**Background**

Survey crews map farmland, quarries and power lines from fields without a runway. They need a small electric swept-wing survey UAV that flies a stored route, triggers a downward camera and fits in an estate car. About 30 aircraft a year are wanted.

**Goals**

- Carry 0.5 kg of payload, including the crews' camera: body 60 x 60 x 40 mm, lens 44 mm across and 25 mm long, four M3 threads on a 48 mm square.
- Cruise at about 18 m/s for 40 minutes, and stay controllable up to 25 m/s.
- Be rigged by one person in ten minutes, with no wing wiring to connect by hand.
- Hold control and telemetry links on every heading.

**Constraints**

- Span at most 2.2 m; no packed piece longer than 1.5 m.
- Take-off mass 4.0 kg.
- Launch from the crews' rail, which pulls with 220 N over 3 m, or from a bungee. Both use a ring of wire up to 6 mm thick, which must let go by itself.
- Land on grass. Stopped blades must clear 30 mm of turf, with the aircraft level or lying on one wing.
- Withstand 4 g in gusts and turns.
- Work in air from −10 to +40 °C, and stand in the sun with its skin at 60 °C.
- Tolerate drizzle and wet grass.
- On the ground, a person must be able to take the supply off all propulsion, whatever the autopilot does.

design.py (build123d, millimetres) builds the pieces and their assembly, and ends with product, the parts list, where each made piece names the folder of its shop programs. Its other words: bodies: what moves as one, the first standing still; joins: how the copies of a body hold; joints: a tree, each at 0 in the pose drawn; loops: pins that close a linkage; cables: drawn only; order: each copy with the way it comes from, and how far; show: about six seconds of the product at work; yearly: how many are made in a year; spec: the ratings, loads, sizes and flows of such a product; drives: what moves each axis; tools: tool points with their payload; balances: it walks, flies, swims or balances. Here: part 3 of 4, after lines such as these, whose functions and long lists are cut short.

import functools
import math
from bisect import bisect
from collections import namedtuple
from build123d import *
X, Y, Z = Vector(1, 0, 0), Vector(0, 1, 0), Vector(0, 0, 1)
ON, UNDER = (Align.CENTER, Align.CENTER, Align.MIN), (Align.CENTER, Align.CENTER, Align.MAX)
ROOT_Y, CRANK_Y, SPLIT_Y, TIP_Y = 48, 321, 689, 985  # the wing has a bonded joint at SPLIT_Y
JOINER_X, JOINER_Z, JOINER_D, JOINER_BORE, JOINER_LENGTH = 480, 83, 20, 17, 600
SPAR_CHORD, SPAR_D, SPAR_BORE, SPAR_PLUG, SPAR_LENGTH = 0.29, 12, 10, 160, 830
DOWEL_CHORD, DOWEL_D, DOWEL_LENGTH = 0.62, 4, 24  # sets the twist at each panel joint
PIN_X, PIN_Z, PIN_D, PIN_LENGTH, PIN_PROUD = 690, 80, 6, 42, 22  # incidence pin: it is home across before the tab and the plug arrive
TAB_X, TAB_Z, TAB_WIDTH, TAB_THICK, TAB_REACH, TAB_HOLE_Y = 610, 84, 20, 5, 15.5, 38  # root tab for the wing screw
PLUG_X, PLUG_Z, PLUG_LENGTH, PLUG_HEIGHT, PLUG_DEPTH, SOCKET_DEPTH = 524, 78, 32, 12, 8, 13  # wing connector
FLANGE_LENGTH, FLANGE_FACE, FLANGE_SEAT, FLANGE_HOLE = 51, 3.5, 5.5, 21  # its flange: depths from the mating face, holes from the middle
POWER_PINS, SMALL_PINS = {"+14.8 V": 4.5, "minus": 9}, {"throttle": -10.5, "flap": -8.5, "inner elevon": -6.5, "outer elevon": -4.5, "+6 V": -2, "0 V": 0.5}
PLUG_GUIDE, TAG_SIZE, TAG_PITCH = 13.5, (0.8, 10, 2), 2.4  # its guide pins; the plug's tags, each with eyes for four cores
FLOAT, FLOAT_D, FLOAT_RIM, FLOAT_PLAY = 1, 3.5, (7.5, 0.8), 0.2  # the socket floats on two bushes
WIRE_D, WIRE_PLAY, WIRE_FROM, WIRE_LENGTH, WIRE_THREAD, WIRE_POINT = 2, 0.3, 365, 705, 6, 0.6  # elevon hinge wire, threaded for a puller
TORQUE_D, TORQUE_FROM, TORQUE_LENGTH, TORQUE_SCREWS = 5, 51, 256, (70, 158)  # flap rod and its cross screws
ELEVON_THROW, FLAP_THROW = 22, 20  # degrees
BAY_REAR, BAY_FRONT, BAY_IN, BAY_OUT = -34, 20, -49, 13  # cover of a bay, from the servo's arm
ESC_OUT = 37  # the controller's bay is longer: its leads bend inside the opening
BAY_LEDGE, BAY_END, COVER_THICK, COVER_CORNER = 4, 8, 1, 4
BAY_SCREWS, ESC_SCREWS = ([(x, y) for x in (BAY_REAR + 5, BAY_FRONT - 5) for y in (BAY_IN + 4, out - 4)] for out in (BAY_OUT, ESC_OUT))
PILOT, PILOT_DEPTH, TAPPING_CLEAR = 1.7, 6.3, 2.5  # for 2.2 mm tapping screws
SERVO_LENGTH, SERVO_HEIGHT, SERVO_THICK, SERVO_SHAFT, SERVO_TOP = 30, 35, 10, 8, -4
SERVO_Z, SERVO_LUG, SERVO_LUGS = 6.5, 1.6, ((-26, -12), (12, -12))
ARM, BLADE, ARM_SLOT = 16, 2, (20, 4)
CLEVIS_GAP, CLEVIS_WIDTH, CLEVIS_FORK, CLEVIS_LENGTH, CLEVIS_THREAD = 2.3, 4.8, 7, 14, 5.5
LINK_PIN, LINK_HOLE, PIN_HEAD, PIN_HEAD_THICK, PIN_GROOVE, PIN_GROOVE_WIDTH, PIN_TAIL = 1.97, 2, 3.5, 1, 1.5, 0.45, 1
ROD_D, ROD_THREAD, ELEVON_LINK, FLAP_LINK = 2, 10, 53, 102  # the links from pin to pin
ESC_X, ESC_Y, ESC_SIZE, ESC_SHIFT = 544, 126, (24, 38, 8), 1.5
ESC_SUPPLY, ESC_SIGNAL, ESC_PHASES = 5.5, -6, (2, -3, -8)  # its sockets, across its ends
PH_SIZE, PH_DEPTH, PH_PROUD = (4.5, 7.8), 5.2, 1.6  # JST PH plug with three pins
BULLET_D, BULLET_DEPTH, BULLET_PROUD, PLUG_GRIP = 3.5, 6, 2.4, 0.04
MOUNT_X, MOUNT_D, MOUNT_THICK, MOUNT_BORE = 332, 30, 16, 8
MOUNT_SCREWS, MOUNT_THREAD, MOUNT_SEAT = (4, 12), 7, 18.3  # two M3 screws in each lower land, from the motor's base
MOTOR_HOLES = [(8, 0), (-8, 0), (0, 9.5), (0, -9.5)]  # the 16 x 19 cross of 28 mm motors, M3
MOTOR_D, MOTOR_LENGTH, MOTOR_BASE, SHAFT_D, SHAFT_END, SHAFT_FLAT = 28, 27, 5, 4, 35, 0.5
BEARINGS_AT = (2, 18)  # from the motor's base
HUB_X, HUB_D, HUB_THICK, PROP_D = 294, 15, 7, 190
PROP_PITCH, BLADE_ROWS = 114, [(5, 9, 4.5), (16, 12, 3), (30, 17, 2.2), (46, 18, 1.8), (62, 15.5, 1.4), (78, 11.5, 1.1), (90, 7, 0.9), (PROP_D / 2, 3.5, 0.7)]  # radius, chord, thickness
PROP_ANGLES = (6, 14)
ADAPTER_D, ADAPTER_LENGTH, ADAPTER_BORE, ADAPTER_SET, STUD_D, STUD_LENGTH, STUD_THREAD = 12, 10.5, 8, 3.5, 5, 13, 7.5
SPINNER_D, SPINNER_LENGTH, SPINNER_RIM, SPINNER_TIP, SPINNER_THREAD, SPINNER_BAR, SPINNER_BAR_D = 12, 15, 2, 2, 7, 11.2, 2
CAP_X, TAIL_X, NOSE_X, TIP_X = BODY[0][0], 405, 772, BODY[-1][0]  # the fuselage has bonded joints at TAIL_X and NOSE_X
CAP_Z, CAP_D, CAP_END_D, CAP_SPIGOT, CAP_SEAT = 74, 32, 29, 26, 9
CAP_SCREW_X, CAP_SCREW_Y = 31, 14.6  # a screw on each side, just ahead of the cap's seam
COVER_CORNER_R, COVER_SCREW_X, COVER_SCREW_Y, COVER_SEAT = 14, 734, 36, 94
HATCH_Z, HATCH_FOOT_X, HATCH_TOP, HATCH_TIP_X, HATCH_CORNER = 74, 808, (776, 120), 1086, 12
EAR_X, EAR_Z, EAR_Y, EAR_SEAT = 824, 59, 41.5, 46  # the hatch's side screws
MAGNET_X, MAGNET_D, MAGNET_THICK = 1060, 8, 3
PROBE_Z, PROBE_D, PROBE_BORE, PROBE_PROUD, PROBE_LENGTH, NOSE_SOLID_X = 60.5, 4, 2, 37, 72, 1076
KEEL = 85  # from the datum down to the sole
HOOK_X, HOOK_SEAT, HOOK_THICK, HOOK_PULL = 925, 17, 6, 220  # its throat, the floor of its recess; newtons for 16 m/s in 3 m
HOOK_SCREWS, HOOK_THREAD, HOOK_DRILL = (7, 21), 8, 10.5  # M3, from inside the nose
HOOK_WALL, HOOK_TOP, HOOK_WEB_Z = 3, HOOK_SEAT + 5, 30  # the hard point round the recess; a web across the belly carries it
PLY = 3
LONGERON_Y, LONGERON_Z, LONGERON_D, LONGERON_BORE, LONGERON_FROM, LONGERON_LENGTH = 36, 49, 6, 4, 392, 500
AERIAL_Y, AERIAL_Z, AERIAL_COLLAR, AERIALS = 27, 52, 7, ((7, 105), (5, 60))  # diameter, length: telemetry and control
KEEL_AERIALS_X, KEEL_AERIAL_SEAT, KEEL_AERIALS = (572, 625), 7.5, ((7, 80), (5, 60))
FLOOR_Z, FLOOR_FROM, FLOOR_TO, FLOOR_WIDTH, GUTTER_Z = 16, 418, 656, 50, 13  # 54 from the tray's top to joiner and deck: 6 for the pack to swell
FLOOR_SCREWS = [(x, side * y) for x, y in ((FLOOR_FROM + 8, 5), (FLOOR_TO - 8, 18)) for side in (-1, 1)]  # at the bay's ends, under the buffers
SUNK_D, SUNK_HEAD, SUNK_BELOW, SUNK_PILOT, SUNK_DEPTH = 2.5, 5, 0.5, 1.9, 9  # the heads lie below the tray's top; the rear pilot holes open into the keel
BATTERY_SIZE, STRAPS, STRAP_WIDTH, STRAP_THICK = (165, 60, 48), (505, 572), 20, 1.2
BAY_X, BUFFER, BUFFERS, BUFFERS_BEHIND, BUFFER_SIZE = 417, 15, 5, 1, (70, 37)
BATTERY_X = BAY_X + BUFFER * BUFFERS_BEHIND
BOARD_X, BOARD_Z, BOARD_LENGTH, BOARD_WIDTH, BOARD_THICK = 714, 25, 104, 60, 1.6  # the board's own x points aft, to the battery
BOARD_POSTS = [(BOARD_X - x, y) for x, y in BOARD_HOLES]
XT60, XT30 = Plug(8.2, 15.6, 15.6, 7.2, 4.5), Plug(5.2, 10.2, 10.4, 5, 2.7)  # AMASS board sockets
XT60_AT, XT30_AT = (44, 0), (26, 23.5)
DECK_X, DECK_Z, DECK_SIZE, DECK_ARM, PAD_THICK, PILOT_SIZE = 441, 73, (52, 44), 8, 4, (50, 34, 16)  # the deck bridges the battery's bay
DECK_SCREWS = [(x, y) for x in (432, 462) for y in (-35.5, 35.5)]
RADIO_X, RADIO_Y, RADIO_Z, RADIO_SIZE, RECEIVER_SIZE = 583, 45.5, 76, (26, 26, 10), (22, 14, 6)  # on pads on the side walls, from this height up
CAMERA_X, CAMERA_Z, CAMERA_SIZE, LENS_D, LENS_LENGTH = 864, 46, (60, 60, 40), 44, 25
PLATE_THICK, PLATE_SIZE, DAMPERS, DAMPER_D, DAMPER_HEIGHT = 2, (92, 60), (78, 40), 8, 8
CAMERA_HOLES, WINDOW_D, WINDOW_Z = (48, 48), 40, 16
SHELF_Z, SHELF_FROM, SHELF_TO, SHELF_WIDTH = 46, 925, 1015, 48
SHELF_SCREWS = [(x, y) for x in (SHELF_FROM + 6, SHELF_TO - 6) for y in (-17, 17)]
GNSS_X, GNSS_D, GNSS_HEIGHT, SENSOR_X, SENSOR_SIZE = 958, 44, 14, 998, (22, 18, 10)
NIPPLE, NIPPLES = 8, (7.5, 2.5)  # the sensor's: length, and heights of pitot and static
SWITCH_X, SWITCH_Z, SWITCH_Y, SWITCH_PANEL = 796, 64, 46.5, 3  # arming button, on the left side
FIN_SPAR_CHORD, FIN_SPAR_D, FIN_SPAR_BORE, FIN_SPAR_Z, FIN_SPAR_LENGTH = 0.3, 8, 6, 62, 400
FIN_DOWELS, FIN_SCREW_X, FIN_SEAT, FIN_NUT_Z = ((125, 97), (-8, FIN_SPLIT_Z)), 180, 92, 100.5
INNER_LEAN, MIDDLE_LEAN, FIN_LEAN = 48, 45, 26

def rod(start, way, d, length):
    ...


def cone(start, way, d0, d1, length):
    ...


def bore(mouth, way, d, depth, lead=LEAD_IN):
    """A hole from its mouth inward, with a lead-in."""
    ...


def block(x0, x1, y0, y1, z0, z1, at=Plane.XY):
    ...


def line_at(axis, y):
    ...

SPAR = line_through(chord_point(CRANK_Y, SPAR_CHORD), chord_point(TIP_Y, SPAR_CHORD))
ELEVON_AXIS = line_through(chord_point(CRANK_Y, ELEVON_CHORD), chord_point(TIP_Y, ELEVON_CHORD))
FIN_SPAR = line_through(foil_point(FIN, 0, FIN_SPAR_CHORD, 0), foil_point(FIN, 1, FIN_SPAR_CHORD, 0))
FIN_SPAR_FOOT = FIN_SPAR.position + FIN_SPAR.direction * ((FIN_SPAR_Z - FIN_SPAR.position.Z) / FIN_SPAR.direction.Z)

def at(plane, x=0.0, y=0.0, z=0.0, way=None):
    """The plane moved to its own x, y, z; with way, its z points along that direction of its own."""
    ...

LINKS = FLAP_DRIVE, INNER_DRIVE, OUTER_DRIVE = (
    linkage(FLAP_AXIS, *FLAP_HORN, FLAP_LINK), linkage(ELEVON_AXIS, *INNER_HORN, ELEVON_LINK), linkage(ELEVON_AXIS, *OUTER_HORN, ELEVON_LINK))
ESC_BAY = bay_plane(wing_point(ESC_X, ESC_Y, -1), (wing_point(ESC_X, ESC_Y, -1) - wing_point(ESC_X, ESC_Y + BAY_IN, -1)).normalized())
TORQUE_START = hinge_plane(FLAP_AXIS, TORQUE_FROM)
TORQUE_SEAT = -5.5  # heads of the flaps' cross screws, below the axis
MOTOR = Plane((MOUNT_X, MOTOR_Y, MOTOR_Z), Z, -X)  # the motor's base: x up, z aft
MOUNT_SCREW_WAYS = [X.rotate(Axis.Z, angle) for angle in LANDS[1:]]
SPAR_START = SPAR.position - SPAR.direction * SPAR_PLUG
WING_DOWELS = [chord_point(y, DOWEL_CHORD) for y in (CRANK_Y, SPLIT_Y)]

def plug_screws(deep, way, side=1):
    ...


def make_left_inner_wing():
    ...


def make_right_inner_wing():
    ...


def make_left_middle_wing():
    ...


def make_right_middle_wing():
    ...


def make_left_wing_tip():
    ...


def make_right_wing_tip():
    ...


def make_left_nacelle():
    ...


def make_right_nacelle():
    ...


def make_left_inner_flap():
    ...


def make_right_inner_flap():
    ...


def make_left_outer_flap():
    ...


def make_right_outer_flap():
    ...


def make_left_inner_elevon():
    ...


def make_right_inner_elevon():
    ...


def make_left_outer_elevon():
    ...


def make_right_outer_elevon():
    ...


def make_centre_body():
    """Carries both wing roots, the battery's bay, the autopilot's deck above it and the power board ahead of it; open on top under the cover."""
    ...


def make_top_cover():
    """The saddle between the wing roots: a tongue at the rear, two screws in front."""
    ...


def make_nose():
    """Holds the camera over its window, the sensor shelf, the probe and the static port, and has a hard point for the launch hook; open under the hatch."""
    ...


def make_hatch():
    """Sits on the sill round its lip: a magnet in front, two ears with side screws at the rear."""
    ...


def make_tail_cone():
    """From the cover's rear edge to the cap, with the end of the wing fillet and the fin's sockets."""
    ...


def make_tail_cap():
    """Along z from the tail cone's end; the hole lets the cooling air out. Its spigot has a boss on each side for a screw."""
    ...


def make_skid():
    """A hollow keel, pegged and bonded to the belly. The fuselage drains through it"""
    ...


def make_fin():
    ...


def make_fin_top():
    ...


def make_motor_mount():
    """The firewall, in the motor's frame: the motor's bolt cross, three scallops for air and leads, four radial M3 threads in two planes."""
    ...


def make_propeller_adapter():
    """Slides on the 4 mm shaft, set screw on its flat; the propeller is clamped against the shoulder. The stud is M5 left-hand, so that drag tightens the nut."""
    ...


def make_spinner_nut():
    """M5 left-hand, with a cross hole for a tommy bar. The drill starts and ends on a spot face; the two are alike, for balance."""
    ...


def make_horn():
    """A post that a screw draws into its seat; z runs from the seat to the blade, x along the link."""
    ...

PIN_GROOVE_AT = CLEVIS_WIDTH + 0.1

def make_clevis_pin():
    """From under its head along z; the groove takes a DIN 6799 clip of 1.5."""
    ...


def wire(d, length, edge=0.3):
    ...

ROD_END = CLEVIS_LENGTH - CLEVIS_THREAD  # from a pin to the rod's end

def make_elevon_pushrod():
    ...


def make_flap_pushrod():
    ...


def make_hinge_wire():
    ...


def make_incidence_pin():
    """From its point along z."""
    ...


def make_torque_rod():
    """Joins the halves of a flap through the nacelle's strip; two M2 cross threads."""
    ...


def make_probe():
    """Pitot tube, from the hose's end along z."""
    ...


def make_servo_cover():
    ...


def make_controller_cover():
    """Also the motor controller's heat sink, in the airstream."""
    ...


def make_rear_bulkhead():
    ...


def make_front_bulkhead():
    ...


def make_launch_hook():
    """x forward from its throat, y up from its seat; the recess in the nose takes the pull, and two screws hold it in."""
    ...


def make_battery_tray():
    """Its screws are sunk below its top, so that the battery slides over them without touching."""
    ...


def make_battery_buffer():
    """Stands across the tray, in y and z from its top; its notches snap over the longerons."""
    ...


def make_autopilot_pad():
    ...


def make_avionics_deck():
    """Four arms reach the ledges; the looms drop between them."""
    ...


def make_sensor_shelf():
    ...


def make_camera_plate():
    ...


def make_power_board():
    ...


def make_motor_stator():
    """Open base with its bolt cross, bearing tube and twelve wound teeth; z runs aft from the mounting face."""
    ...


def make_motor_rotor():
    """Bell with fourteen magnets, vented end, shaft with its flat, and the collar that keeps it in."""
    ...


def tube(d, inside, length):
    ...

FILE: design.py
def blade_section(r, chord, thick):
    pitch = min(math.atan(PROP_PITCH / (2 * math.pi * r)), math.radians(30))
    plane = Plane((0, r, HUB_THICK / 2), (math.cos(pitch), 0, -math.sin(pitch)), Y)
    return Wire([Edge.make_ellipse(chord / 2, thick / 2, plane, start, start + 180) for start in (0, 180)])


def make_propeller():
    """Two fixed blades along y, turning clockwise seen from behind; z runs aft from the hub's front face."""
    blade = Solid.make_loft([blade_section(*row) for row in BLADE_ROWS])
    with BuildPart() as propeller:
        Cylinder(HUB_D / 2, HUB_THICK, align=ON)
        add([blade, blade.rotate(Axis.Z, 180)])
        Hole(STUD_D / 2 + 0.03)
    return propeller.part


def make_servo():
    """Flat wing servo, about its output axis (y) where the arm lies; two lugs in its middle plane, and a socket in its foot."""
    with BuildPart() as servo:
        add(block(SERVO_SHAFT - SERVO_LENGTH, SERVO_SHAFT, SERVO_TOP - SERVO_HEIGHT, SERVO_TOP, -SERVO_THICK / 2, SERVO_THICK / 2))
        fillet(edges().filter_by(Axis.Y), 1.5)
        with BuildSketch():
            SlotArc(Edge.make_line(*SERVO_LUGS), 6)
            with Locations(*SERVO_LUGS):
                Circle(TAPPING_CLEAR / 2, mode=Mode.SUBTRACT)
        extrude(amount=SERVO_LUG / 2, both=True)
        add(rod((0, SERVO_TOP, 0), Y, 8, 1.5))
        add([rod((0, 0, 0), -Y, 5.06, 8.1), SERVO_SOCKET * keyed(*PH_SIZE, -PH_DEPTH, 0)], mode=Mode.SUBTRACT)
    return servo.part


def make_servo_output():
    """The splined shaft with its arm and centre screw; the arm points down."""
    with BuildPart() as output:
        with BuildSketch(Plane.XZ):
            Circle(4)
            Polygon((3.5, 0), (-3.5, 0), (-2.5, -ARM), (2.5, -ARM), align=None)
            with Locations((0, -ARM)):
                Circle(2.5)
                Circle(LINK_HOLE / 2, mode=Mode.SUBTRACT)
        extrude(amount=BLADE / 2, both=True)
        add([rod((0, 0, 0), -Y, 5, 8), rod((0, 0, 0), -Y, 7, 2.4), rod((0, 0, 0), Y, 4.4, 2.4)])
    return output.part


def make_clevis():
    """The pin along y, the M2 thread toward x."""
    with BuildPart() as clevis:
        with BuildSketch(Plane.XZ):
            Circle(CLEVIS_WIDTH / 2)
            Rectangle(CLEVIS_FORK + 1.5, CLEVIS_WIDTH, align=(Align.MIN, Align.CENTER))
            Circle(LINK_HOLE / 2, mode=Mode.SUBTRACT)
        extrude(amount=CLEVIS_WIDTH / 2, both=True)
        Box(2 * CLEVIS_FORK, CLEVIS_GAP, 10, mode=Mode.SUBTRACT)
        add(rod((CLEVIS_FORK + 1, 0, 0), X, CLEVIS_WIDTH - 0.4, CLEVIS_LENGTH - CLEVIS_FORK - 1))
        add(rod((CLEVIS_FORK, 0, 0), X, ROD_D, CLEVIS_LENGTH), mode=Mode.SUBTRACT)
    return clevis.part


def case(size, corner=2.0):
    with BuildPart() as box:
        Box(*size, align=ON)
        fillet(edges().filter_by(Axis.Z), corner)
    return box.part


def make_battery():
    with BuildPart() as pack:
        Box(*BATTERY_SIZE, align=(Align.MIN, Align.CENTER, Align.MIN))
        fillet(edges().filter_by(Axis.X), 3)
    return pack.part


def make_strap():
    """Round the battery and its tray, in y and z from the tray's top."""
    half, high, tray = BATTERY_SIZE[1] / 2, BATTERY_SIZE[2], FLOOR_WIDTH / 2
    with BuildPart() as strap:
        with BuildSketch():
            Polygon((tray, -PLY), (half, 2), (half, high), (-half, high), (-half, 2), (-tray, -PLY), align=None)
            inside = fillet(vertices().group_by(Axis.Y)[-1], 3)
            offset(amount=STRAP_THICK)
            add(inside, mode=Mode.SUBTRACT)
        extrude(amount=STRAP_WIDTH / 2, both=True)
    return strap.part


def make_autopilot():
    """With the latched plugs of its leads on both sides."""
    _, width, height = PILOT_SIZE
    with BuildPart() as unit:
        add(case(PILOT_SIZE, 3))
        with Locations((0, 0, height / 2)), GridLocations(10, width, 4, 2):
            Box(8, 2, 4.5)
    return unit.part


def keyed(width, length, z0, z1):
    """The outline of a plug that goes in one way round only. The chamfered end, toward -y, is minus, as on AMASS XT60 and XT30."""
    with BuildPart() as shape:
        with BuildSketch(Plane.XY.offset(z0)):
            Rectangle(width, length)
            chamfer(vertices().group_by(Axis.Y)[0], width / 3)
        extrude(amount=z1 - z0)
    return shape.part


# Sockets in the servo and the motor controller, each in its unit's frame, with z out of the mouth
SERVO_SOCKET = Plane((SERVO_SHAFT - SERVO_LENGTH / 2, SERVO_TOP - SERVO_HEIGHT, 0), Z, -Y)
SUPPLY_SOCKET, SIGNAL_SOCKET = Plane((ESC_SUPPLY, XT30.height - ESC_SIZE[1] / 2, 0), Z, -Y), Plane((ESC_SIGNAL, -ESC_SIZE[1] / 2, 0), Z, -Y)
PHASE_SOCKETS = [Plane((x, ESC_SIZE[1] / 2, 0), Z, Y) for x in ESC_PHASES]


def make_signal_plug():
    return keyed(*(side + PLUG_GRIP for side in PH_SIZE), -PH_DEPTH, PH_PROUD)


def make_bullet():
    with BuildPart() as bullet:
        Cylinder((BULLET_D + PLUG_GRIP) / 2, BULLET_DEPTH - 0.5, align=UNDER)
        Cylinder(BULLET_D / 2 + 0.5, BULLET_PROUD, align=ON)
    return bullet.part


def make_controller():
    """About its middle plane: supply and throttle sockets inboard, three bullet sockets outboard."""
    with BuildPart() as esc:
        Box(*ESC_SIZE)
        fillet(edges().filter_by(Axis.Y), 1)
        add([SUPPLY_SOCKET * keyed(XT30.width - 1.6, XT30.length - 1.6, XT30.height / 2, XT30.height), SIGNAL_SOCKET * keyed(*PH_SIZE, -PH_DEPTH, 0),
             *(rod(socket.origin, -Y, BULLET_D, BULLET_DEPTH) for socket in PHASE_SOCKETS)], mode=Mode.SUBTRACT)
    return esc.part


def make_camera():
    """Looks down from its front face, which has four M3 threads."""
    with BuildPart() as camera:
        add(case(CAMERA_SIZE, 3))
        Cylinder(LENS_D / 2, LENS_LENGTH, align=UNDER)
        chamfer(edges().sort_by(Axis.Z)[0], 1.5)
        add(rod((0, 0, -LENS_LENGTH), Z, LENS_D - 18, 1.5), mode=Mode.SUBTRACT)
        with GridLocations(*CAMERA_HOLES, 2, 2):
            Cylinder(1.5, 6, align=ON, mode=Mode.SUBTRACT)
    return camera.part


def make_damper():
    """Rubber bobbin: an M3 stud below, an M3 thread above."""
    with BuildPart() as damper:
        Cylinder(DAMPER_D / 2, DAMPER_HEIGHT, align=ON)
        Cylinder(1.5, 5, align=UNDER)
        add(rod((0, 0, DAMPER_HEIGHT), -Z, 3, 5), mode=Mode.SUBTRACT)
    return damper.part


def make_gnss():
    with BuildPart() as puck:
        Cylinder(GNSS_D / 2, GNSS_HEIGHT, align=ON)
        fillet(edges().sort_by(Axis.Z)[-1], 4)
    return puck.part


def make_airspeed_sensor():
    """The upper nipple takes the probe's hose, the lower one that of the static port."""
    with BuildPart() as sensor:
        add(case(SENSOR_SIZE))
        add([rod((SENSOR_SIZE[0] / 2, 0, z), X, 3, NIPPLE) for z in NIPPLES])
    return sensor.part


def aerial(d, length):
    """Goes through the rear bulkhead or the belly from the cabin, up to its flange."""
    with BuildPart() as whip:
        Cylinder(d / 2, length, align=ON)
        fillet(edges().sort_by(Axis.Z)[-1], d / 3)
        Cylinder(AERIAL_COLLAR / 2, PLY, align=UNDER)
        add(rod((0, 0, -PLY), -Z, AERIAL_COLLAR + 2, PLY))
    return whip.part


def make_arming_button():
    """Its M8 x 0.75 barrel points to -z from the flange."""
    with BuildPart() as button:
        Cylinder(5.5, 1.5, align=ON)
        Cylinder(3, 2.5, align=ON)
        Cylinder(4, 14, align=UNDER)
    return button.part


def power_socket(size):
    width, length, height, pitch, hole = size
    with BuildPart() as socket:
        add(keyed(width, length, 0, height))
        add(keyed(width - 1.6, length - 1.6, height / 2, height), mode=Mode.SUBTRACT)
        with GridLocations(0, pitch, 1, 2):
            Cylinder(hole / 2 - 0.1, BOARD_THICK + 1.5, align=UNDER)
    return socket.part


def power_plug(size):
    width, length, height, _, _ = size
    with BuildPart() as plug:
        add([keyed(width - 1.6 + PLUG_GRIP, length - 1.6 + PLUG_GRIP, height / 2, height), keyed(width, length, height, height * 1.5)])
    return plug.part


def wing_connector(pins):
    """Two power contacts and six twin ones between two pointed guide pins, symmetric top to bottom; z runs back from the mating face.
    The plug's solder tags are the junctions of the wing's leads. The socket's flange has wide holes for its float bushes, and its leads leave at a right angle."""
    contacts = [(x, 0, 3) for x in POWER_PINS.values()] + [(x, y, 1) for x in SMALL_PINS.values() for y in (-2, 2)]
    with BuildPart() as half:
        Box(PLUG_LENGTH, PLUG_HEIGHT, PLUG_DEPTH if pins else SOCKET_DEPTH, align=ON)
        with BuildSketch(Plane.XY.offset(FLANGE_FACE)):
            RectangleRounded(FLANGE_LENGTH, PLUG_HEIGHT, 2)
            with GridLocations(2 * FLANGE_HOLE, 0, 2, 1):
                Circle(TAPPING_CLEAR / 2 if pins else FLOAT_D / 2 + FLOAT, mode=Mode.SUBTRACT)
        extrude(amount=FLANGE_SEAT - FLANGE_FACE)
        if pins:
            add([rod((x, y, 0), -Z, d, 5) for x, y, d in contacts])
            add([rod((x, 0, 0), -Z, 2.5, 6) + cone((x, 0, -6), -Z, 2.5, 0.5, 2.5) for x in (-PLUG_GUIDE, PLUG_GUIDE)])
            with Locations(*[(x, 0, PLUG_DEPTH) for x in SMALL_PINS.values()]):
                Box(*TAG_SIZE, align=ON)
        else:
            add([*(bore(Vector(x, y, 0), Z, d + 0.05, 5.5, 0.3) for x, y, d in contacts), *(bore(Vector(x, 0, 0), Z, 2.55, 9) for x in (-PLUG_GUIDE, PLUG_GUIDE))], mode=Mode.SUBTRACT)
    return half.part


FLOAT_LENGTH = FLANGE_SEAT - FLANGE_FACE + FLOAT_PLAY + FLOAT_RIM[1]


def make_float_bush():
    """The screw draws it down on its seat, z = 0, and leaves the socket's flange free under its rim."""
    with BuildPart() as bush:
        Cylinder(FLOAT_D / 2, FLOAT_LENGTH, align=ON)
        with Locations((0, 0, FLOAT_LENGTH)):
            Cylinder(FLOAT_RIM[0] / 2, FLOAT_RIM[1], align=UNDER)
        Hole(1.15)
    return bush.part


# ======== Standard parts

def screw(d, length, head_d, head_high, dome, point=0.0):
    with BuildPart() as bolt:
        with BuildSketch(Plane.XZ):
            tip = [(0.2, -length), (d / 2, point - length)] if point else [(d * 0.38, -length), (d / 2, d * 0.12 - length)]
            Polygon((0, -length), *tip, (d / 2, 0), (head_d / 2, 0), (head_d / 2, head_high), (0, head_high), align=None)
            fillet(vertices().sort_by_distance((head_d / 2, head_high, 0))[0], dome)
        revolve(axis=Axis.Z)
        with BuildSketch(Plane.XY.offset(head_high)):
            if point:
                Rectangle(d, 0.5)
                Rectangle(0.5, d)
            else:
                RegularPolygon(d * 0.33, 6, major_radius=False)
        extrude(amount=-head_high * 0.6, mode=Mode.SUBTRACT)
    return bolt.part


def button_screw(d, length):
    head_d, head_high = {2.5: (4.7, 1.4), 3: (5.7, 1.65)}[d]
    return screw(d, length, head_d, head_high, head_high * 0.85)


def cap_screw(d, length):
    return screw(d, length, {2: 3.8, 3: 5.5, 4: 7}[d], d, d / 10)


def tapping_screw(length):
    return screw(2.2, length, 4.2, 1.8, 0.8, 1.76)


def sunk_screw(d, length):
    """From the top of its head."""
    with BuildPart() as bolt:
        with BuildSketch(Plane.XZ):
            Polygon((0, -length), (0.2, -length), (d / 2, 1.2 * d - length), (d / 2, (d - SUNK_HEAD) / 2), (SUNK_HEAD / 2, 0), (0, 0), align=None)
        revolve(axis=Axis.Z)
        with BuildSketch():
            Rectangle(d, 0.5)
            Rectangle(0.5, d)
        extrude(amount=-d / 3, mode=Mode.SUBTRACT)
    return bolt.part


def set_screw(d, length):
    with BuildPart() as grub:
        Cylinder(d / 2, length, align=UNDER)
        chamfer(edges().sort_by(Axis.Z)[0], d * 0.12)
        with BuildSketch():
            RegularPolygon(d / 4, 6, major_radius=False)
        extrude(amount=-length * 0.4, mode=Mode.SUBTRACT)
    return grub.part


def insert(d, length):
    with BuildPart() as bush:
        Cylinder((d + 1) / 2, length, align=UNDER)
        Hole(d / 2)
    return bush.part


def hex_nut(d, across, high):
    with BuildPart() as nut:
        with BuildSketch():
            RegularPolygon(across / 2, 6, major_radius=False)
            Circle(d / 2, mode=Mode.SUBTRACT)
        extrude(amount=high)
    return nut.part


def make_clip():
    with BuildPart() as clip:
        with BuildSketch():
            Circle(2)
            Circle(PIN_GROOVE / 2, mode=Mode.SUBTRACT)
            Rectangle(3, 1.28, align=(Align.MIN, Align.CENTER), mode=Mode.SUBTRACT)
        extrude(amount=0.4)
    return clip.part


def disc(d, thick):
    with BuildPart() as flat:
        Cylinder(d / 2, thick, align=ON)
    return flat.part


# ======== Places

def across(v, side=-1):
    """A point or direction of the left wing on this side."""
    v = Vector(v)
    return Vector(v.X, side * v.Y, v.Z)


def both(planes, flip="x"):
    """These places on the left, then on the right, for a piece that is symmetric along its own axis flip."""
    right = [Plane(across(p.origin), across(p.x_dir) * (-1 if flip == "x" else 1), across(p.z_dir) * (-1 if flip == "z" else 1)) for p in planes]
    return [Location(p) for p in (*planes, *right)]


def pointing(origin, way):
    return Plane(Vector(origin), z_dir=Vector(way))


def on_link(link, x, y=0.0, way=(0, 1, 0)):
    """On a link, x from the horn's pin; z points along the pins unless way says otherwise."""
    return Plane(link.link.from_local_coords((x, y, 0)), link.link.z_dir, link.link.from_local_coords(way) - link.link.origin)


def within(outer, inner):
    return Plane(Location(outer) * Location(inner))


def link_length(link):
    return (link.arm_pin - link.horn_pin).length


def lifted(point):
    return Vector(point) + LIFT.position


DOWN, LIFT = (0, 0, -1), Pos(0, 0, KEEL)
MOTORS = [Location(MOTOR), Location(Plane(across(MOTOR.origin), Z, -X))]  # both turn the same way
ROTORS = [place * Rot(0, 0, -angle) for place, angle in zip(MOTORS, PROP_ANGLES)]
HUB_Z = MOUNT_X - HUB_X
FLOOR_TOP, BOARD_TOP, PILOT_Z, SHELF_TOP = FLOOR_Z + PLY, BOARD_Z + BOARD_THICK, DECK_Z + PLY + PAD_THICK, SHELF_Z + PLY
DAMPER_Z = CAMERA_Z - PLATE_THICK - DAMPER_HEIGHT
DAMPER_PLACES, CAMERA_SCREWS = ([(CAMERA_X + i * length / 2, j * width / 2) for i in (1, -1) for j in (1, -1)] for length, width in (DAMPERS, CAMERA_HOLES))
PROBE_FROM = TIP_X + PROBE_PROUD - PROBE_LENGTH
ESC_PLACE = at(ESC_BAY, (BAY_REAR + BAY_FRONT) / 2, (BAY_IN + ESC_OUT) / 2 + ESC_SHIFT, COVER_THICK + ESC_SIZE[2] / 2)
SERVO_PLACES = [at(link.bay, z=SERVO_Z) for link in LINKS]
BOARD = Plane((BOARD_X, 0, BOARD_Z), -X, Z)
XT60_PLACE, XT30_PLACE = at(BOARD, *XT60_AT, BOARD_THICK), Plane((BOARD_X - XT30_AT[0], XT30_AT[1], BOARD_TOP), X, Z)  # each XT30 has its minus inboard
WING_PLUG, WING_SOCKET = (Plane((PLUG_X, ROOT_Y, PLUG_Z), X, Y * way) for way in (1, -1))
BUFFER_PLACES = [BAY_X + BUFFER * k + BATTERY_SIZE[0] * (k >= BUFFERS_BEHIND) for k in range(BUFFERS)]
KEEL_AERIAL_PLACES = [pointing((x, 0, KEEL_AERIAL_SEAT - PLY), DOWN) for x in KEEL_AERIALS_X]

if __name__ == "__main__":
    servo, servo_output, servo_cover, horn, clevis, clevis_pin = make_servo(), make_servo_output(), make_servo_cover(), make_horn(), make_clevis(), make_clevis_pin()
    stator, rotor, mount, adapter, propeller, spinner = make_motor_stator(), make_motor_rotor(), make_motor_mount(), make_propeller_adapter(), make_propeller(), make_spinner_nut()
    spar, longeron = tube(SPAR_D, SPAR_BORE, SPAR_LENGTH), tube(LONGERON_D, LONGERON_BORE, LONGERON_LENGTH)
    outer_ring, inner_ring = tube(9, 5.7, 4), tube(5.6, SHAFT_D, 4)
    dowel, incidence_pin, magnet = wire(DOWEL_D, DOWEL_LENGTH, 0.4), make_incidence_pin(), wire(MAGNET_D, MAGNET_THICK, 0.2)
    hinge_wire, torque_rod, elevon_rod, flap_rod = make_hinge_wire(), make_torque_rod(), make_elevon_pushrod(), make_flap_pushrod()
    controller, controller_cover, strap, damper, clip = make_controller(), make_controller_cover(), make_strap(), make_damper(), make_clip()
    wing_plug, wing_socket, xt30_socket, xt30_plug = wing_connector(True), wing_connector(False), power_socket(XT30), power_plug(XT30)
    short_tapping, long_tapping, rod_nut, grub = tapping_screw(6.5), tapping_screw(9.5), hex_nut(2, 4, 1.6), set_screw(3, 4)
    signal_plug, bullet, buffer, float_bush = make_signal_plug(), make_bullet(), make_battery_buffer(), make_float_bush()
    m2_10, m3_20, m4_12, sunk = cap_screw(2, 10), cap_screw(3, 20), cap_screw(4, 12), sunk_screw(SUNK_D, 10)
    b25_8, b25_10, b25_12, b3_6, b3_8, b3_10, b3_12 = (button_screw(*size) for size in ((2.5, 8), (2.5, 10), (2.5, 12), (3, 6), (3, 8), (3, 10), (3, 12)))
    insert_25, insert_3, insert_4 = insert(2.5, 4), insert(3, 4), insert(4, 6)
    assembly = Compound(children=[
        LIFT * make_centre_body(),  # Centre body-1
        LIFT * make_nose(),  # Nose-1
        LIFT * make_tail_cone(),  # Tail cone-1
        LIFT * Location(Plane((CAP_X, 0, CAP_Z), Y, -X)) * make_tail_cap(),  # Tail cap-1
        *[LIFT * p * short_tapping for p in both([pointing((CAP_SCREW_X, CAP_SCREW_Y, CAP_Z), Y)])],  # Cap screw
        LIFT * make_top_cover(),  # Top cover-1
        LIFT * make_hatch(),  # Hatch-1
        LIFT * make_skid(),  # Skid-1
        LIFT * Pos(HOOK_X, HOOK_THICK / 2, HOOK_SEAT) * Location(Plane.XZ) * make_launch_hook(),  # Launch hook-1
        *[LIFT * Pos(HOOK_X + x, 0, HOOK_TOP) * b3_12 for x in HOOK_SCREWS],  # Hook screw
        LIFT * Location(Plane.YZ.offset(TAIL_X - PLY / 2)) * make_rear_bulkhead(),  # Rear bulkhead-1
        LIFT * Location(Plane.YZ.offset(NOSE_X - PLY / 2)) * make_front_bulkhead(),  # Front bulkhead-1
        *[LIFT * p * longeron for p in both([pointing((LONGERON_FROM, LONGERON_Y, LONGERON_Z), X)])],  # Longeron
        LIFT * Location(pointing((PROBE_FROM, 0, PROBE_Z), X)) * make_probe(),  # Probe-1
        LIFT * Pos(CAMERA_X, 0, WINDOW_Z) * disc(WINDOW_D, 2),  # Camera window-1
        *[LIFT * Pos(MAGNET_X, 0, z) * magnet for z in (HATCH_Z - MAGNET_THICK, HATCH_Z)],  # Magnet
        *[LIFT * p * insert_3 for p in both([pointing((EAR_X, EAR_Y, EAR_Z), Y)])],  # Hatch insert
        *[LIFT * p * b3_10 for p in both([pointing((EAR_X, EAR_SEAT, EAR_Z), Y)])],  # Hatch screw
        *[LIFT * p * insert_25 for p in both([pointing((COVER_SCREW_X, COVER_SCREW_Y, COVER_SEAT), Z)])],  # Top cover insert
        *[LIFT * p * b25_8 for p in both([pointing((COVER_SCREW_X, COVER_SCREW_Y, COVER_SEAT + 3), Z)])],  # Top cover screw
        LIFT * Rot(0, -FIN_LEAN, 0) * make_fin(),  # Fin-1
        LIFT * make_fin_top(),  # Fin top-1
        LIFT * Location(pointing(FIN_SPAR_FOOT, FIN_SPAR.direction)) * tube(FIN_SPAR_D, FIN_SPAR_BORE, FIN_SPAR_LENGTH),  # Fin spar-1
        *[LIFT * Location(pointing(Vector(x, 0, z) - FIN_SPAR.direction * DOWEL_LENGTH / 2, FIN_SPAR.direction)) * dowel for x, z in FIN_DOWELS],  # Fin dowel
        LIFT * Location(pointing((FIN_SCREW_X, 0, FIN_NUT_Z), DOWN)) * insert_3,  # Fin insert-1
        LIFT * Location(pointing((FIN_SCREW_X, 0, FIN_SEAT), DOWN)) * cap_screw(3, 12),  # Fin screw-1
        LIFT * Location(pointing((JOINER_X, -JOINER_LENGTH / 2, JOINER_Z), Y)) * tube(JOINER_D, JOINER_BORE, JOINER_LENGTH),  # Joiner-1
        LIFT * Rot(0, -INNER_LEAN, 0) * make_left_inner_wing(),  # Left inner wing-1
        LIFT * Rot(0, -INNER_LEAN, 0) * make_right_inner_wing(),  # Right inner wing-1
        LIFT * Rot(0, -MIDDLE_LEAN, 0) * make_left_middle_wing(),  # Left middle wing-1
        LIFT * Rot(0, -MIDDLE_LEAN, 0) * make_right_middle_wing(),  # Right middle wing-1
        LIFT * make_left_wing_tip(),  # Left wing tip-1
        LIFT * make_right_wing_tip(),  # Right wing tip-1
        LIFT * make_left_nacelle(),  # Left nacelle-1
        LIFT * make_right_nacelle(),  # Right nacelle-1
        LIFT * make_left_inner_flap(),  # Left inner flap-1
        LIFT * make_right_inner_flap(),  # Right inner flap-1
        LIFT * make_left_outer_flap(),  # Left outer flap-1
        LIFT * make_right_outer_flap(),  # Right outer flap-1
        LIFT * make_left_inner_elevon(),  # Left inner elevon-1
        LIFT * make_right_inner_elevon(),  # Right inner elevon-1
        LIFT * make_left_outer_elevon(),  # Left outer elevon-1
        LIFT * make_right_outer_elevon(),  # Right outer elevon-1

        *[LIFT * p * spar for p in both([pointing(SPAR_START, SPAR.direction)])],  # Wing spar
        *[LIFT * p * dowel for p in both([pointing(c - SPAR.direction * DOWEL_LENGTH / 2, SPAR.direction) for c in WING_DOWELS])],  # Wing dowel
        *[LIFT * p * incidence_pin for p in both([pointing((PIN_X, ROOT_Y - PIN_PROUD, PIN_Z), Y)])],  # Incidence pin
        *[LIFT * p * insert_4 for p in both([pointing((TAB_X, TAB_HOLE_Y, TAB_Z - TAB_THICK / 2), Z)])],  # Wing insert
        *[LIFT * p * m4_12 for p in both([pointing((TAB_X, TAB_HOLE_Y, TAB_Z + TAB_THICK / 2), Z)])],  # Wing screw
        *[LIFT * p * wing_plug for p in both([WING_PLUG], "y")],  # Wing plug
        *[LIFT * p * short_tapping for p in both([pointing(seat, -Y) for seat in plug_screws(FLANGE_FACE, 1)])],  # Plug screw
        *[LIFT * p * wing_socket for p in both([WING_SOCKET], "y")],  # Wing socket
        *[LIFT * p * float_bush for p in both([pointing(seat, Y) for seat in plug_screws(FLANGE_SEAT, -1)])],  # Float bush
        *[LIFT * p * long_tapping for p in both([pointing(seat, Y) for seat in plug_screws(FLANGE_SEAT - FLOAT_LENGTH, -1)])],  # Socket screw
        *[LIFT * p * hinge_wire for p in both([pointing(line_at(ELEVON_AXIS, WIRE_FROM), ELEVON_AXIS.direction)])],  # Hinge wire
        *[LIFT * p * torque_rod for p in both([Plane(TORQUE_START.origin, TORQUE_START.z_dir, TORQUE_START.y_dir)])],  # Torque rod
        *[LIFT * p * m2_10 for p in both([at(TORQUE_START, 0, y, TORQUE_SEAT, DOWN) for y in TORQUE_SCREWS])],  # Flap screw
        *[LIFT * p * servo for p in both(SERVO_PLACES, "z")],  # Servo
        *[LIFT * p * signal_plug for p in both([within(place, SERVO_SOCKET) for place in SERVO_PLACES])],  # Servo plug
        *[LIFT * p * servo_output for p in both(SERVO_PLACES)],  # Servo output
        *[LIFT * p * short_tapping for p in both([at(k.bay, x, y, SERVO_Z - SERVO_LUG / 2, DOWN) for k in LINKS for x, y in SERVO_LUGS])],  # Servo screw
        *[LIFT * p * servo_cover for p in both([at(k.bay, z=COVER_THICK / 2) for k in LINKS], "z")],  # Servo cover
        *[LIFT * p * short_tapping for p in both([at(bay, x, y, 0, DOWN) for bay, holes in (*((k.bay, BAY_SCREWS) for k in LINKS), (ESC_BAY, ESC_SCREWS)) for x, y in holes])],  # Bay screw
        *[LIFT * p * horn for p in both([at(k.horn, way=DOWN) for k in LINKS])],  # Horn
        *[LIFT * p * b25_10 for p in both([FLAP_DRIVE.head])],  # Flap horn screw
        *[LIFT * p * b25_12 for p in both([INNER_DRIVE.head, OUTER_DRIVE.head])],  # Elevon horn screw
        *[LIFT * p * flap_rod for p in both([on_link(FLAP_DRIVE, ROD_END, way=X)])],  # Flap pushrod
        *[LIFT * p * elevon_rod for p in both([on_link(k, ROD_END, way=X) for k in LINKS[1:]])],  # Elevon pushrod
        *[LIFT * p * clevis for p in both([end for k in LINKS for end in (k.link, Plane(k.arm_pin, -k.link.x_dir, k.link.z_dir))], "y")],  # Clevis
        *[LIFT * p * rod_nut for p in both([end for k in LINKS for end in (on_link(k, CLEVIS_LENGTH, way=X), on_link(k, link_length(k) - CLEVIS_LENGTH, way=-X))])],  # Lock nut
        *[LIFT * p * clevis_pin for p in both([on_link(k, x, -CLEVIS_WIDTH / 2) for k in LINKS for x in (0, link_length(k))])],  # Clevis pin
        *[LIFT * p * clip for p in both([on_link(k, x, PIN_GROOVE_AT - CLEVIS_WIDTH / 2 + 0.02) for k in LINKS for x in (0, link_length(k))], "y")],  # Pin clip
        *[LIFT * p * controller_cover for p in both([at(ESC_BAY, z=COVER_THICK / 2)], "z")],  # Controller cover
        *[LIFT * p * controller for p in both([ESC_PLACE], "z")],  # Motor controller
        *[LIFT * p * xt30_plug for p in both([within(ESC_PLACE, SUPPLY_SOCKET)])],  # Controller plug
        *[LIFT * p * signal_plug for p in both([within(ESC_PLACE, SIGNAL_SOCKET)])],  # Throttle plug
        *[LIFT * p * bullet for p in both([within(ESC_PLACE, socket) for socket in PHASE_SOCKETS])],  # Phase plug
        *[LIFT * p * mount for p in MOTORS],  # Motor mount
        *[LIFT * p * Location(pointing(way * MOUNT_SEAT - Z * deep, way)) * b3_8 for p in MOTORS for way in MOUNT_SCREW_WAYS for deep in MOUNT_SCREWS],  # Mount screw
        *[LIFT * p * Location(pointing((x, y, -MOUNT_THICK), DOWN)) * m3_20 for p in MOTORS for x, y in MOTOR_HOLES],  # Motor screw
        *[LIFT * p * stator for p in MOTORS],  # Motor stator
        *[LIFT * p * rotor for p in ROTORS],  # Motor rotor
        *[LIFT * p * Pos(0, 0, z) * outer_ring for p in MOTORS for z in BEARINGS_AT],  # Motor bearing outer ring
        *[LIFT * p * Pos(0, 0, z) * inner_ring for p in MOTORS for z in BEARINGS_AT],  # Motor bearing inner ring
        *[LIFT * p * Pos(0, 0, HUB_Z - ADAPTER_LENGTH) * adapter for p in ROTORS],  # Propeller adapter
        *[LIFT * p * Location(pointing((SHAFT_D / 2 - SHAFT_FLAT + 4, 0, HUB_Z - ADAPTER_LENGTH + ADAPTER_SET), X)) * grub for p in ROTORS],  # Set screw
        *[LIFT * p * Pos(0, 0, HUB_Z) * propeller for p in ROTORS],  # Propeller
        *[LIFT * p * Pos(0, 0, HUB_Z + HUB_THICK) * spinner for p in ROTORS],  # Spinner nut
        LIFT * Pos(0, 0, FLOOR_Z) * make_battery_tray(),  # Battery tray-1
        *[LIFT * Pos(x, 0, FLOOR_TOP) * Location(Plane.YZ) * buffer for x in BUFFER_PLACES],  # Battery buffer
        *[LIFT * Pos(x, y, FLOOR_TOP - SUNK_BELOW) * sunk for x, y in FLOOR_SCREWS],  # Tray screw
        LIFT * Pos(BATTERY_X, 0, FLOOR_TOP) * make_battery(),  # Battery-1
        *[LIFT * Pos(x, 0, FLOOR_TOP) * Location(Plane.YZ) * strap for x in STRAPS],  # Battery strap
        LIFT * Location(Plane((RADIO_X, -RADIO_Y, RADIO_Z + RADIO_SIZE[1] / 2), X, Y)) * case(RADIO_SIZE),  # Telemetry radio-1
        LIFT * Location(Plane((RADIO_X, RADIO_Y, RADIO_Z + RECEIVER_SIZE[1] / 2), X, -Y)) * case(RECEIVER_SIZE),  # Control receiver-1
        LIFT * Location(pointing((TAIL_X - PLY / 2, -AERIAL_Y, AERIAL_Z), -X)) * aerial(*AERIALS[0]),  # Telemetry aerial-1
        LIFT * Location(pointing((TAIL_X - PLY / 2, AERIAL_Y, AERIAL_Z), -X)) * aerial(*AERIALS[1]),  # Control aerial-1
        LIFT * Location(KEEL_AERIAL_PLACES[0]) * aerial(*KEEL_AERIALS[0]),  # Upright telemetry aerial-1
        LIFT * Location(KEEL_AERIAL_PLACES[1]) * aerial(*KEEL_AERIALS[1]),  # Upright control aerial-1
        *[LIFT * Pos(x, y, BOARD_Z) * insert_3 for x, y in BOARD_POSTS],  # Board insert
        LIFT * Location(BOARD) * make_power_board(),  # Power board-1
        *[LIFT * Pos(x, y, BOARD_TOP) * b3_6 for x, y in BOARD_POSTS],  # Board screw
        LIFT * Location(XT60_PLACE) * power_socket(XT60),  # Battery socket-1
        LIFT * Location(XT60_PLACE) * power_plug(XT60),  # Battery plug-1
        *[LIFT * p * xt30_socket for p in both([XT30_PLACE])],  # Drive socket
        *[LIFT * p * xt30_plug for p in both([XT30_PLACE])],  # Drive plug
        LIFT * Pos(0, 0, DECK_Z) * make_avionics_deck(),  # Avionics deck-1
        *[LIFT * Pos(x, y, DECK_Z + PLY) * long_tapping for x, y in DECK_SCREWS],  # Deck screw
        LIFT * Pos(DECK_X, 0, DECK_Z + PLY) * make_autopilot_pad(),  # Autopilot pad-1
        LIFT * Pos(DECK_X, 0, PILOT_Z) * make_autopilot(),  # Autopilot-1
        *[LIFT * Pos(x, y, DAMPER_Z) * insert_3 for x, y in DAMPER_PLACES],  # Damper insert
        *[LIFT * Pos(x, y, DAMPER_Z) * damper for x, y in DAMPER_PLACES],  # Damper
        LIFT * Pos(CAMERA_X, 0, CAMERA_Z - PLATE_THICK) * make_camera_plate(),  # Camera plate-1
        *[LIFT * Pos(x, y, CAMERA_Z) * b3_6 for x, y in DAMPER_PLACES],  # Damper screw
        LIFT * Pos(CAMERA_X, 0, CAMERA_Z) * make_camera(),  # Camera-1
        *[LIFT * Location(pointing((x, y, CAMERA_Z - PLATE_THICK), DOWN)) * b3_6 for x, y in CAMERA_SCREWS],  # Camera screw
        LIFT * Pos(0, 0, SHELF_Z) * make_sensor_shelf(),  # Sensor shelf-1
        *[LIFT * Pos(x, y, SHELF_TOP) * long_tapping for x, y in SHELF_SCREWS],  # Shelf screw
        LIFT * Pos(GNSS_X, 0, SHELF_TOP) * make_gnss(),  # Satellite receiver-1
        LIFT * Pos(SENSOR_X, 0, SHELF_TOP) * make_airspeed_sensor(),  # Airspeed sensor-1
        LIFT * Location(pointing((SWITCH_X, SWITCH_Y, SWITCH_Z), Y)) * make_arming_button(),  # Arming button-1
        LIFT * Location(pointing((SWITCH_X, SWITCH_Y - SWITCH_PANEL, SWITCH_Z), -Y)) * hex_nut(8, 13, 4),  # Button nut-1
    ])


# ======== The product

def copies(name, count, first=1):
    return [f"{name}-{k}" for k in range(first, first + count)]


def female(d, pitch, a, b):
    return {"male": False, "d": d, "pitch": pitch, "from": a, "to": b}


def male(d, pitch, a, b):
    return {**female(d, pitch, a, b), "male": True}


def made(name, material, finish, **more):
    return {name: {"folder": name.lower().replace(" ", "_"), "material": material, "finish": finish, **more}}


def bought(name, what, finish, grams, **more):
    return {name: {"bought": what, "finish": finish, "grams": grams, **more}}


def put(names, way=Z, travel=130):
    return {"put": [names] if isinstance(names, str) else names, "from": Vector(way), "travel": travel}


WHITE, RED, DARK_RED = "#e6e7ea paint", "#c32a38 paint", "#8c0a10 paint"
ALLOY, HARD_ALLOY, STAINLESS, LAMINATE = "aluminium 6061-T6", "aluminium 7075-T6", "stainless steel 304", "phenolic laminate"
MOTOR_NAME = "brushless outrunner motor 2830, 1100 rpm/V, 16.8 V 22 A 300 W, on two 684ZZ ball bearings"
SERVO_NAME = "digital wing servo 30 x 10 x 35, 6 V 1 A, steel gears 300:1, 0.65 N m, with 16 mm arm and lead socket"
SIDES = (("Left", 1, 0), ("Right", -1, 1))
SURFACES = (("flap", "outer flap", (-FLAP_THROW, 0)), ("inner elevon", "inner elevon", (-ELEVON_THROW, ELEVON_THROW)), ("outer elevon", "outer elevon", (-ELEVON_THROW, ELEVON_THROW)))

pieces = {}
for name in ("Centre body", "Nose", "Tail cone", "Tail cap", "Top cover", "Skid", "Fin"):
    pieces |= made(name, "PA12", WHITE)
pieces |= made("Hatch", "PA12", DARK_RED) | made("Fin top", "PA12", RED)
for hand, _, _ in SIDES:
    for name in ("inner wing", "middle wing", "wing tip", "nacelle", "inner flap", "outer flap", "inner elevon", "outer elevon"):
        pieces |= made(f"{hand} {name}", "PA12", RED if name in ("wing tip", "outer elevon") else WHITE)
for name in ("Rear bulkhead", "Front bulkhead", "Battery tray", "Avionics deck", "Sensor shelf"):
    pieces |= made(name, "plywood", "plywood")
for name, length in (("Elevon pushrod", ELEVON_LINK - 2 * ROD_END), ("Flap pushrod", FLAP_LINK - 2 * ROD_END)):
    pieces |= made(name, STAINLESS, "stainless steel", threads=[male(2, 0.4, [0, 0, 0], [0, 0, ROD_THREAD]), male(2, 0.4, [0, 0, length], [0, 0, length - ROD_THREAD])])
pieces |= {
    **made("Motor mount", ALLOY, "aluminium"), **made("Horn", ALLOY, "aluminium"), **made("Probe", ALLOY, "aluminium"),
    **made("Propeller adapter", ALLOY, "aluminium", threads=[male(STUD_D, 0.8, [0, 0, ADAPTER_LENGTH + STUD_LENGTH], [0, 0, ADAPTER_LENGTH + STUD_LENGTH - STUD_THREAD])]),
    **made("Spinner nut", ALLOY, "aluminium", threads=[female(STUD_D, 0.8, [0, 0, 0], [0, 0, SPINNER_THREAD])]),
    **made("Clevis pin", "stainless steel 303", "stainless steel"), **made("Incidence pin", HARD_ALLOY, "aluminium"), **made("Torque rod", HARD_ALLOY, "aluminium"),
    **made("Hinge wire", STAINLESS, "stainless steel", threads=[male(WIRE_D, 0.4, [0, 0, WIRE_LENGTH], [0, 0, WIRE_LENGTH - WIRE_THREAD])]),
    **made("Launch hook", ALLOY, "aluminium", threads=[female(3, 0.5, [x, 0, HOOK_THICK / 2], [x, -HOOK_THREAD, HOOK_THICK / 2]) for x in HOOK_SCREWS]),
    **made("Servo cover", LAMINATE, WHITE), **made("Camera plate", LAMINATE, "black plastic"), **made("Controller cover", "aluminium 5052-H32", "aluminium"),
    **made("Battery buffer", "foam", "dark grey foam"), **made("Autopilot pad", "foam", "dark grey foam"), **made("Power board", "FR4", "green"),
    **bought("Joiner", "carbon tube 20 x 17 x 600", "black plastic", 81, material="carbon fibre"), **bought("Wing spar", "carbon tube 12 x 10 x 830", "black plastic", 44, material="carbon fibre"),
    **bought("Fin spar", "carbon tube 8 x 6 x 400", "black plastic", 14, material="carbon fibre"), **bought("Longeron", "carbon tube 6 x 4 x 500", "black plastic", 12, material="carbon fibre"),
    **bought("Motor stator", MOTOR_NAME, "copper", 30, threads=[female(3, 0.5, [x, y, 0], [x, y, MOTOR_BASE]) for x, y in MOTOR_HOLES]),
    **bought("Motor rotor", MOTOR_NAME, "black paint", 24), **bought("Motor bearing outer ring", MOTOR_NAME, "steel", 0.6), **bought("Motor bearing inner ring", MOTOR_NAME, "steel", 0.4),
    **bought("Propeller", "propeller 7.5 x 4.5 inch, glass-filled nylon", "#55534f plastic", 11),
    **bought("Motor controller", "brushless motor controller 16.8 V 30 A, 40 A peak, with brake and sockets", "black plastic", 26),
    **bought("Servo", SERVO_NAME, "dark grey paint", 23), **bought("Servo output", SERVO_NAME, "aluminium", 2),
    **bought("Clevis", "clevis M2 for a 2 mm pin", "aluminium", 0.6, material="aluminium", threads=[female(2, 0.4, [CLEVIS_LENGTH, 0, 0], [CLEVIS_FORK, 0, 0])]),
    **bought("Wing plug", "blind-mate wing plug with flange, guide pins and solder tags, 2 x 30 A + 6 x 6 A twin contacts", "green plastic", 6),
    **bought("Wing socket", "blind-mate wing socket with floating flange, 2 x 30 A + 6 x 6 A twin contacts", "green plastic", 7),
    **bought("Float bush", "flanged float bush 2.3 x 3.5 x 3 for the wing socket", "brass", 0.3, material="brass"),
    **bought("Battery", "lithium polymer battery 4S 14.8 V 10 Ah 15 C with protection board and thermistor", "#27427a plastic", 880),
    **bought("Battery strap", "hook-and-loop webbing strap 20 x 300", "black fabric", 5, material="fabric"),
    **bought("Battery socket", "XT60 board socket 60 A", "yellow plastic", 4), **bought("Battery plug", "XT60 plug 60 A", "yellow plastic", 4),
    **bought("Drive socket", "XT30 board socket 30 A", "yellow plastic", 1), **bought("Drive plug", "XT30 plug 30 A", "yellow plastic", 1),
    **bought("Controller plug", "XT30 plug 30 A", "yellow plastic", 1), **bought("Phase plug", "bullet plug 3.5 mm 40 A, sleeved", "brass", 0.7),
    **bought("Servo plug", "JST PH plug, 3 pins, 2 A", "white plastic", 0.1), **bought("Throttle plug", "JST PH plug, 3 pins, 2 A", "white plastic", 0.1),
    **bought("Autopilot", "autopilot 5 V 0.5 A with two inertial units, barometer and 8 outputs on two servo rails", "dark grey plastic", 40),
    **bought("Satellite receiver", "GNSS receiver with compass 5 V 0.1 A", "black plastic", 30), **bought("Airspeed sensor", "differential pressure sensor 5 V", "black plastic", 5),
    **bought("Telemetry radio", "telemetry radio 920 MHz with two aerial ports, 5 V 0.3 A", "black plastic", 14), **bought("Control receiver", "control receiver 2.4 GHz with two aerial ports, 5 V 0.1 A", "black plastic", 4),
    **bought("Telemetry aerial", "dipole aerial 920 MHz", "black plastic", 8), **bought("Control aerial", "dipole aerial 2.4 GHz", "black plastic", 3),
    **bought("Upright telemetry aerial", "shortened dipole aerial 920 MHz", "black plastic", 6), **bought("Upright control aerial", "dipole aerial 2.4 GHz", "black plastic", 3),
    **bought("Camera", "survey camera 24 MP with 25 mm lens, 5 V 1 A", "black paint", 290, threads=[female(3, 0.5, [x - CAMERA_X, y, 0], [x - CAMERA_X, y, 6]) for x, y in CAMERA_SCREWS]),
    **bought("Camera window", "glass disc 40 x 2", "clear", 6, material="glass"),
    **bought("Damper", "rubber bobbin mount 8 x 8, M3 male-female", "black rubber", 1.5, threads=[male(3, 0.5, [0, 0, 0], [0, 0, -5]), female(3, 0.5, [0, 0, DAMPER_HEIGHT], [0, 0, DAMPER_HEIGHT - 5])]),
    **bought("Arming button", "latching push button 8 mm, 30 V 0.1 A, switches the supply of both drives", "black plastic", 4, threads=[male(8, 0.75, [0, 0, 0], [0, 0, -14])]),
    **{name: {"bought": what, "finish": "stainless steel"} for name, what in {"Flap horn screw": "ISO7380 M2.5x10", "Elevon horn screw": "ISO7380 M2.5x12"}.items()},
    **{name: {"bought": what} for name, what in {
        "Magnet": "MAGNET 8x3", "Hatch insert": "INSERT M3x4", "Hatch screw": "ISO7380 M3x10", "Top cover insert": "INSERT M2.5x4", "Top cover screw": "ISO7380 M2.5x8",
        "Fin dowel": "ISO2338 4x24", "Fin insert": "INSERT M3x4", "Fin screw": "ISO4762 M3x12", "Wing dowel": "ISO2338 4x24", "Cap screw": "TAPPING 2.2x6.5",
        "Wing insert": "INSERT M4x6", "Wing screw": "ISO4762 M4x12", "Flap screw": "ISO4762 M2x10", "Servo screw": "TAPPING 2.2x6.5", "Bay screw": "TAPPING 2.2x6.5",
        "Plug screw": "TAPPING 2.2x6.5", "Socket screw": "TAPPING 2.2x9.5", "Lock nut": "ISO4032 M2", "Pin clip": "DIN6799 1.5", "Mount screw": "ISO7380 M3x8",
        "Motor screw": "ISO4762 M3x20", "Set screw": "ISO4026 M3x4", "Tray screw": "WOOD 2.5x10", "Shelf screw": "TAPPING 2.2x9.5", "Board insert": "INSERT M3x4", "Board screw": "ISO7380 M3x6",
        "Deck screw": "TAPPING 2.2x9.5", "Damper insert": "INSERT M3x4", "Damper screw": "ISO7380 M3x6", "Camera screw": "ISO7380 M3x6", "Button nut": "ISO4035 M8x0.75",
        "Hook screw": "ISO7380 M3x12"}.items()},
}

bodies, joints, loops, drives, wing_steps = {"airframe": []}, [], [], [], []
# The longerons are glued only within BOND of the nose's joint, and the fin's spar within BOND of the fin's joint
glued = [("Centre body-1", other) for other in ("Nose-1", "Tail cone-1", "Skid-1", "Rear bulkhead-1", "Front bulkhead-1", *copies("Longeron", 2))] + [
    ("Nose-1", other) for other in ("Front bulkhead-1", "Probe-1", "Camera window-1", "Magnet-1", *copies("Longeron", 2))] + [
    ("Tail cone-1", other) for other in ("Rear bulkhead-1", "Skid-1")] + [
    ("Hatch-1", "Magnet-2"), ("Fin top-1", "Fin dowel-2"),
    ("Fin-1", "Fin top-1"), ("Fin-1", "Fin spar-1"), ("Fin top-1", "Fin spar-1"), ("Fin-1", "Fin dowel-1"), ("Fin-1", "Fin dowel-2")]
glued += [
    ("Rear bulkhead-1", "Telemetry aerial-1"), ("Rear bulkhead-1", "Control aerial-1"), ("Centre body-1", "Telemetry radio-1"), ("Centre body-1", "Control receiver-1"),
    ("Centre body-1", "Upright telemetry aerial-1"), ("Centre body-1", "Upright control aerial-1"),
    ("Avionics deck-1", "Autopilot pad-1"), ("Autopilot pad-1", "Autopilot-1"), ("Sensor shelf-1", "Satellite receiver-1"), ("Sensor shelf-1", "Airspeed sensor-1")]
plugged = [("Battery socket-1", "Battery plug-1"), *zip(copies("Drive socket", 2), copies("Drive plug", 2)), *zip(copies("Servo", 6), copies("Servo plug", 6))]
inserted = [(owner, copy) for owner, name, count in (("Centre body-1", "Board insert", 6), ("Centre body-1", "Wing insert", 2), ("Centre body-1", "Top cover insert", 2),
            ("Nose-1", "Damper insert", 4), ("Hatch-1", "Hatch insert", 2), ("Fin-1", "Fin insert", 1)) for copy in copies(name, count)]
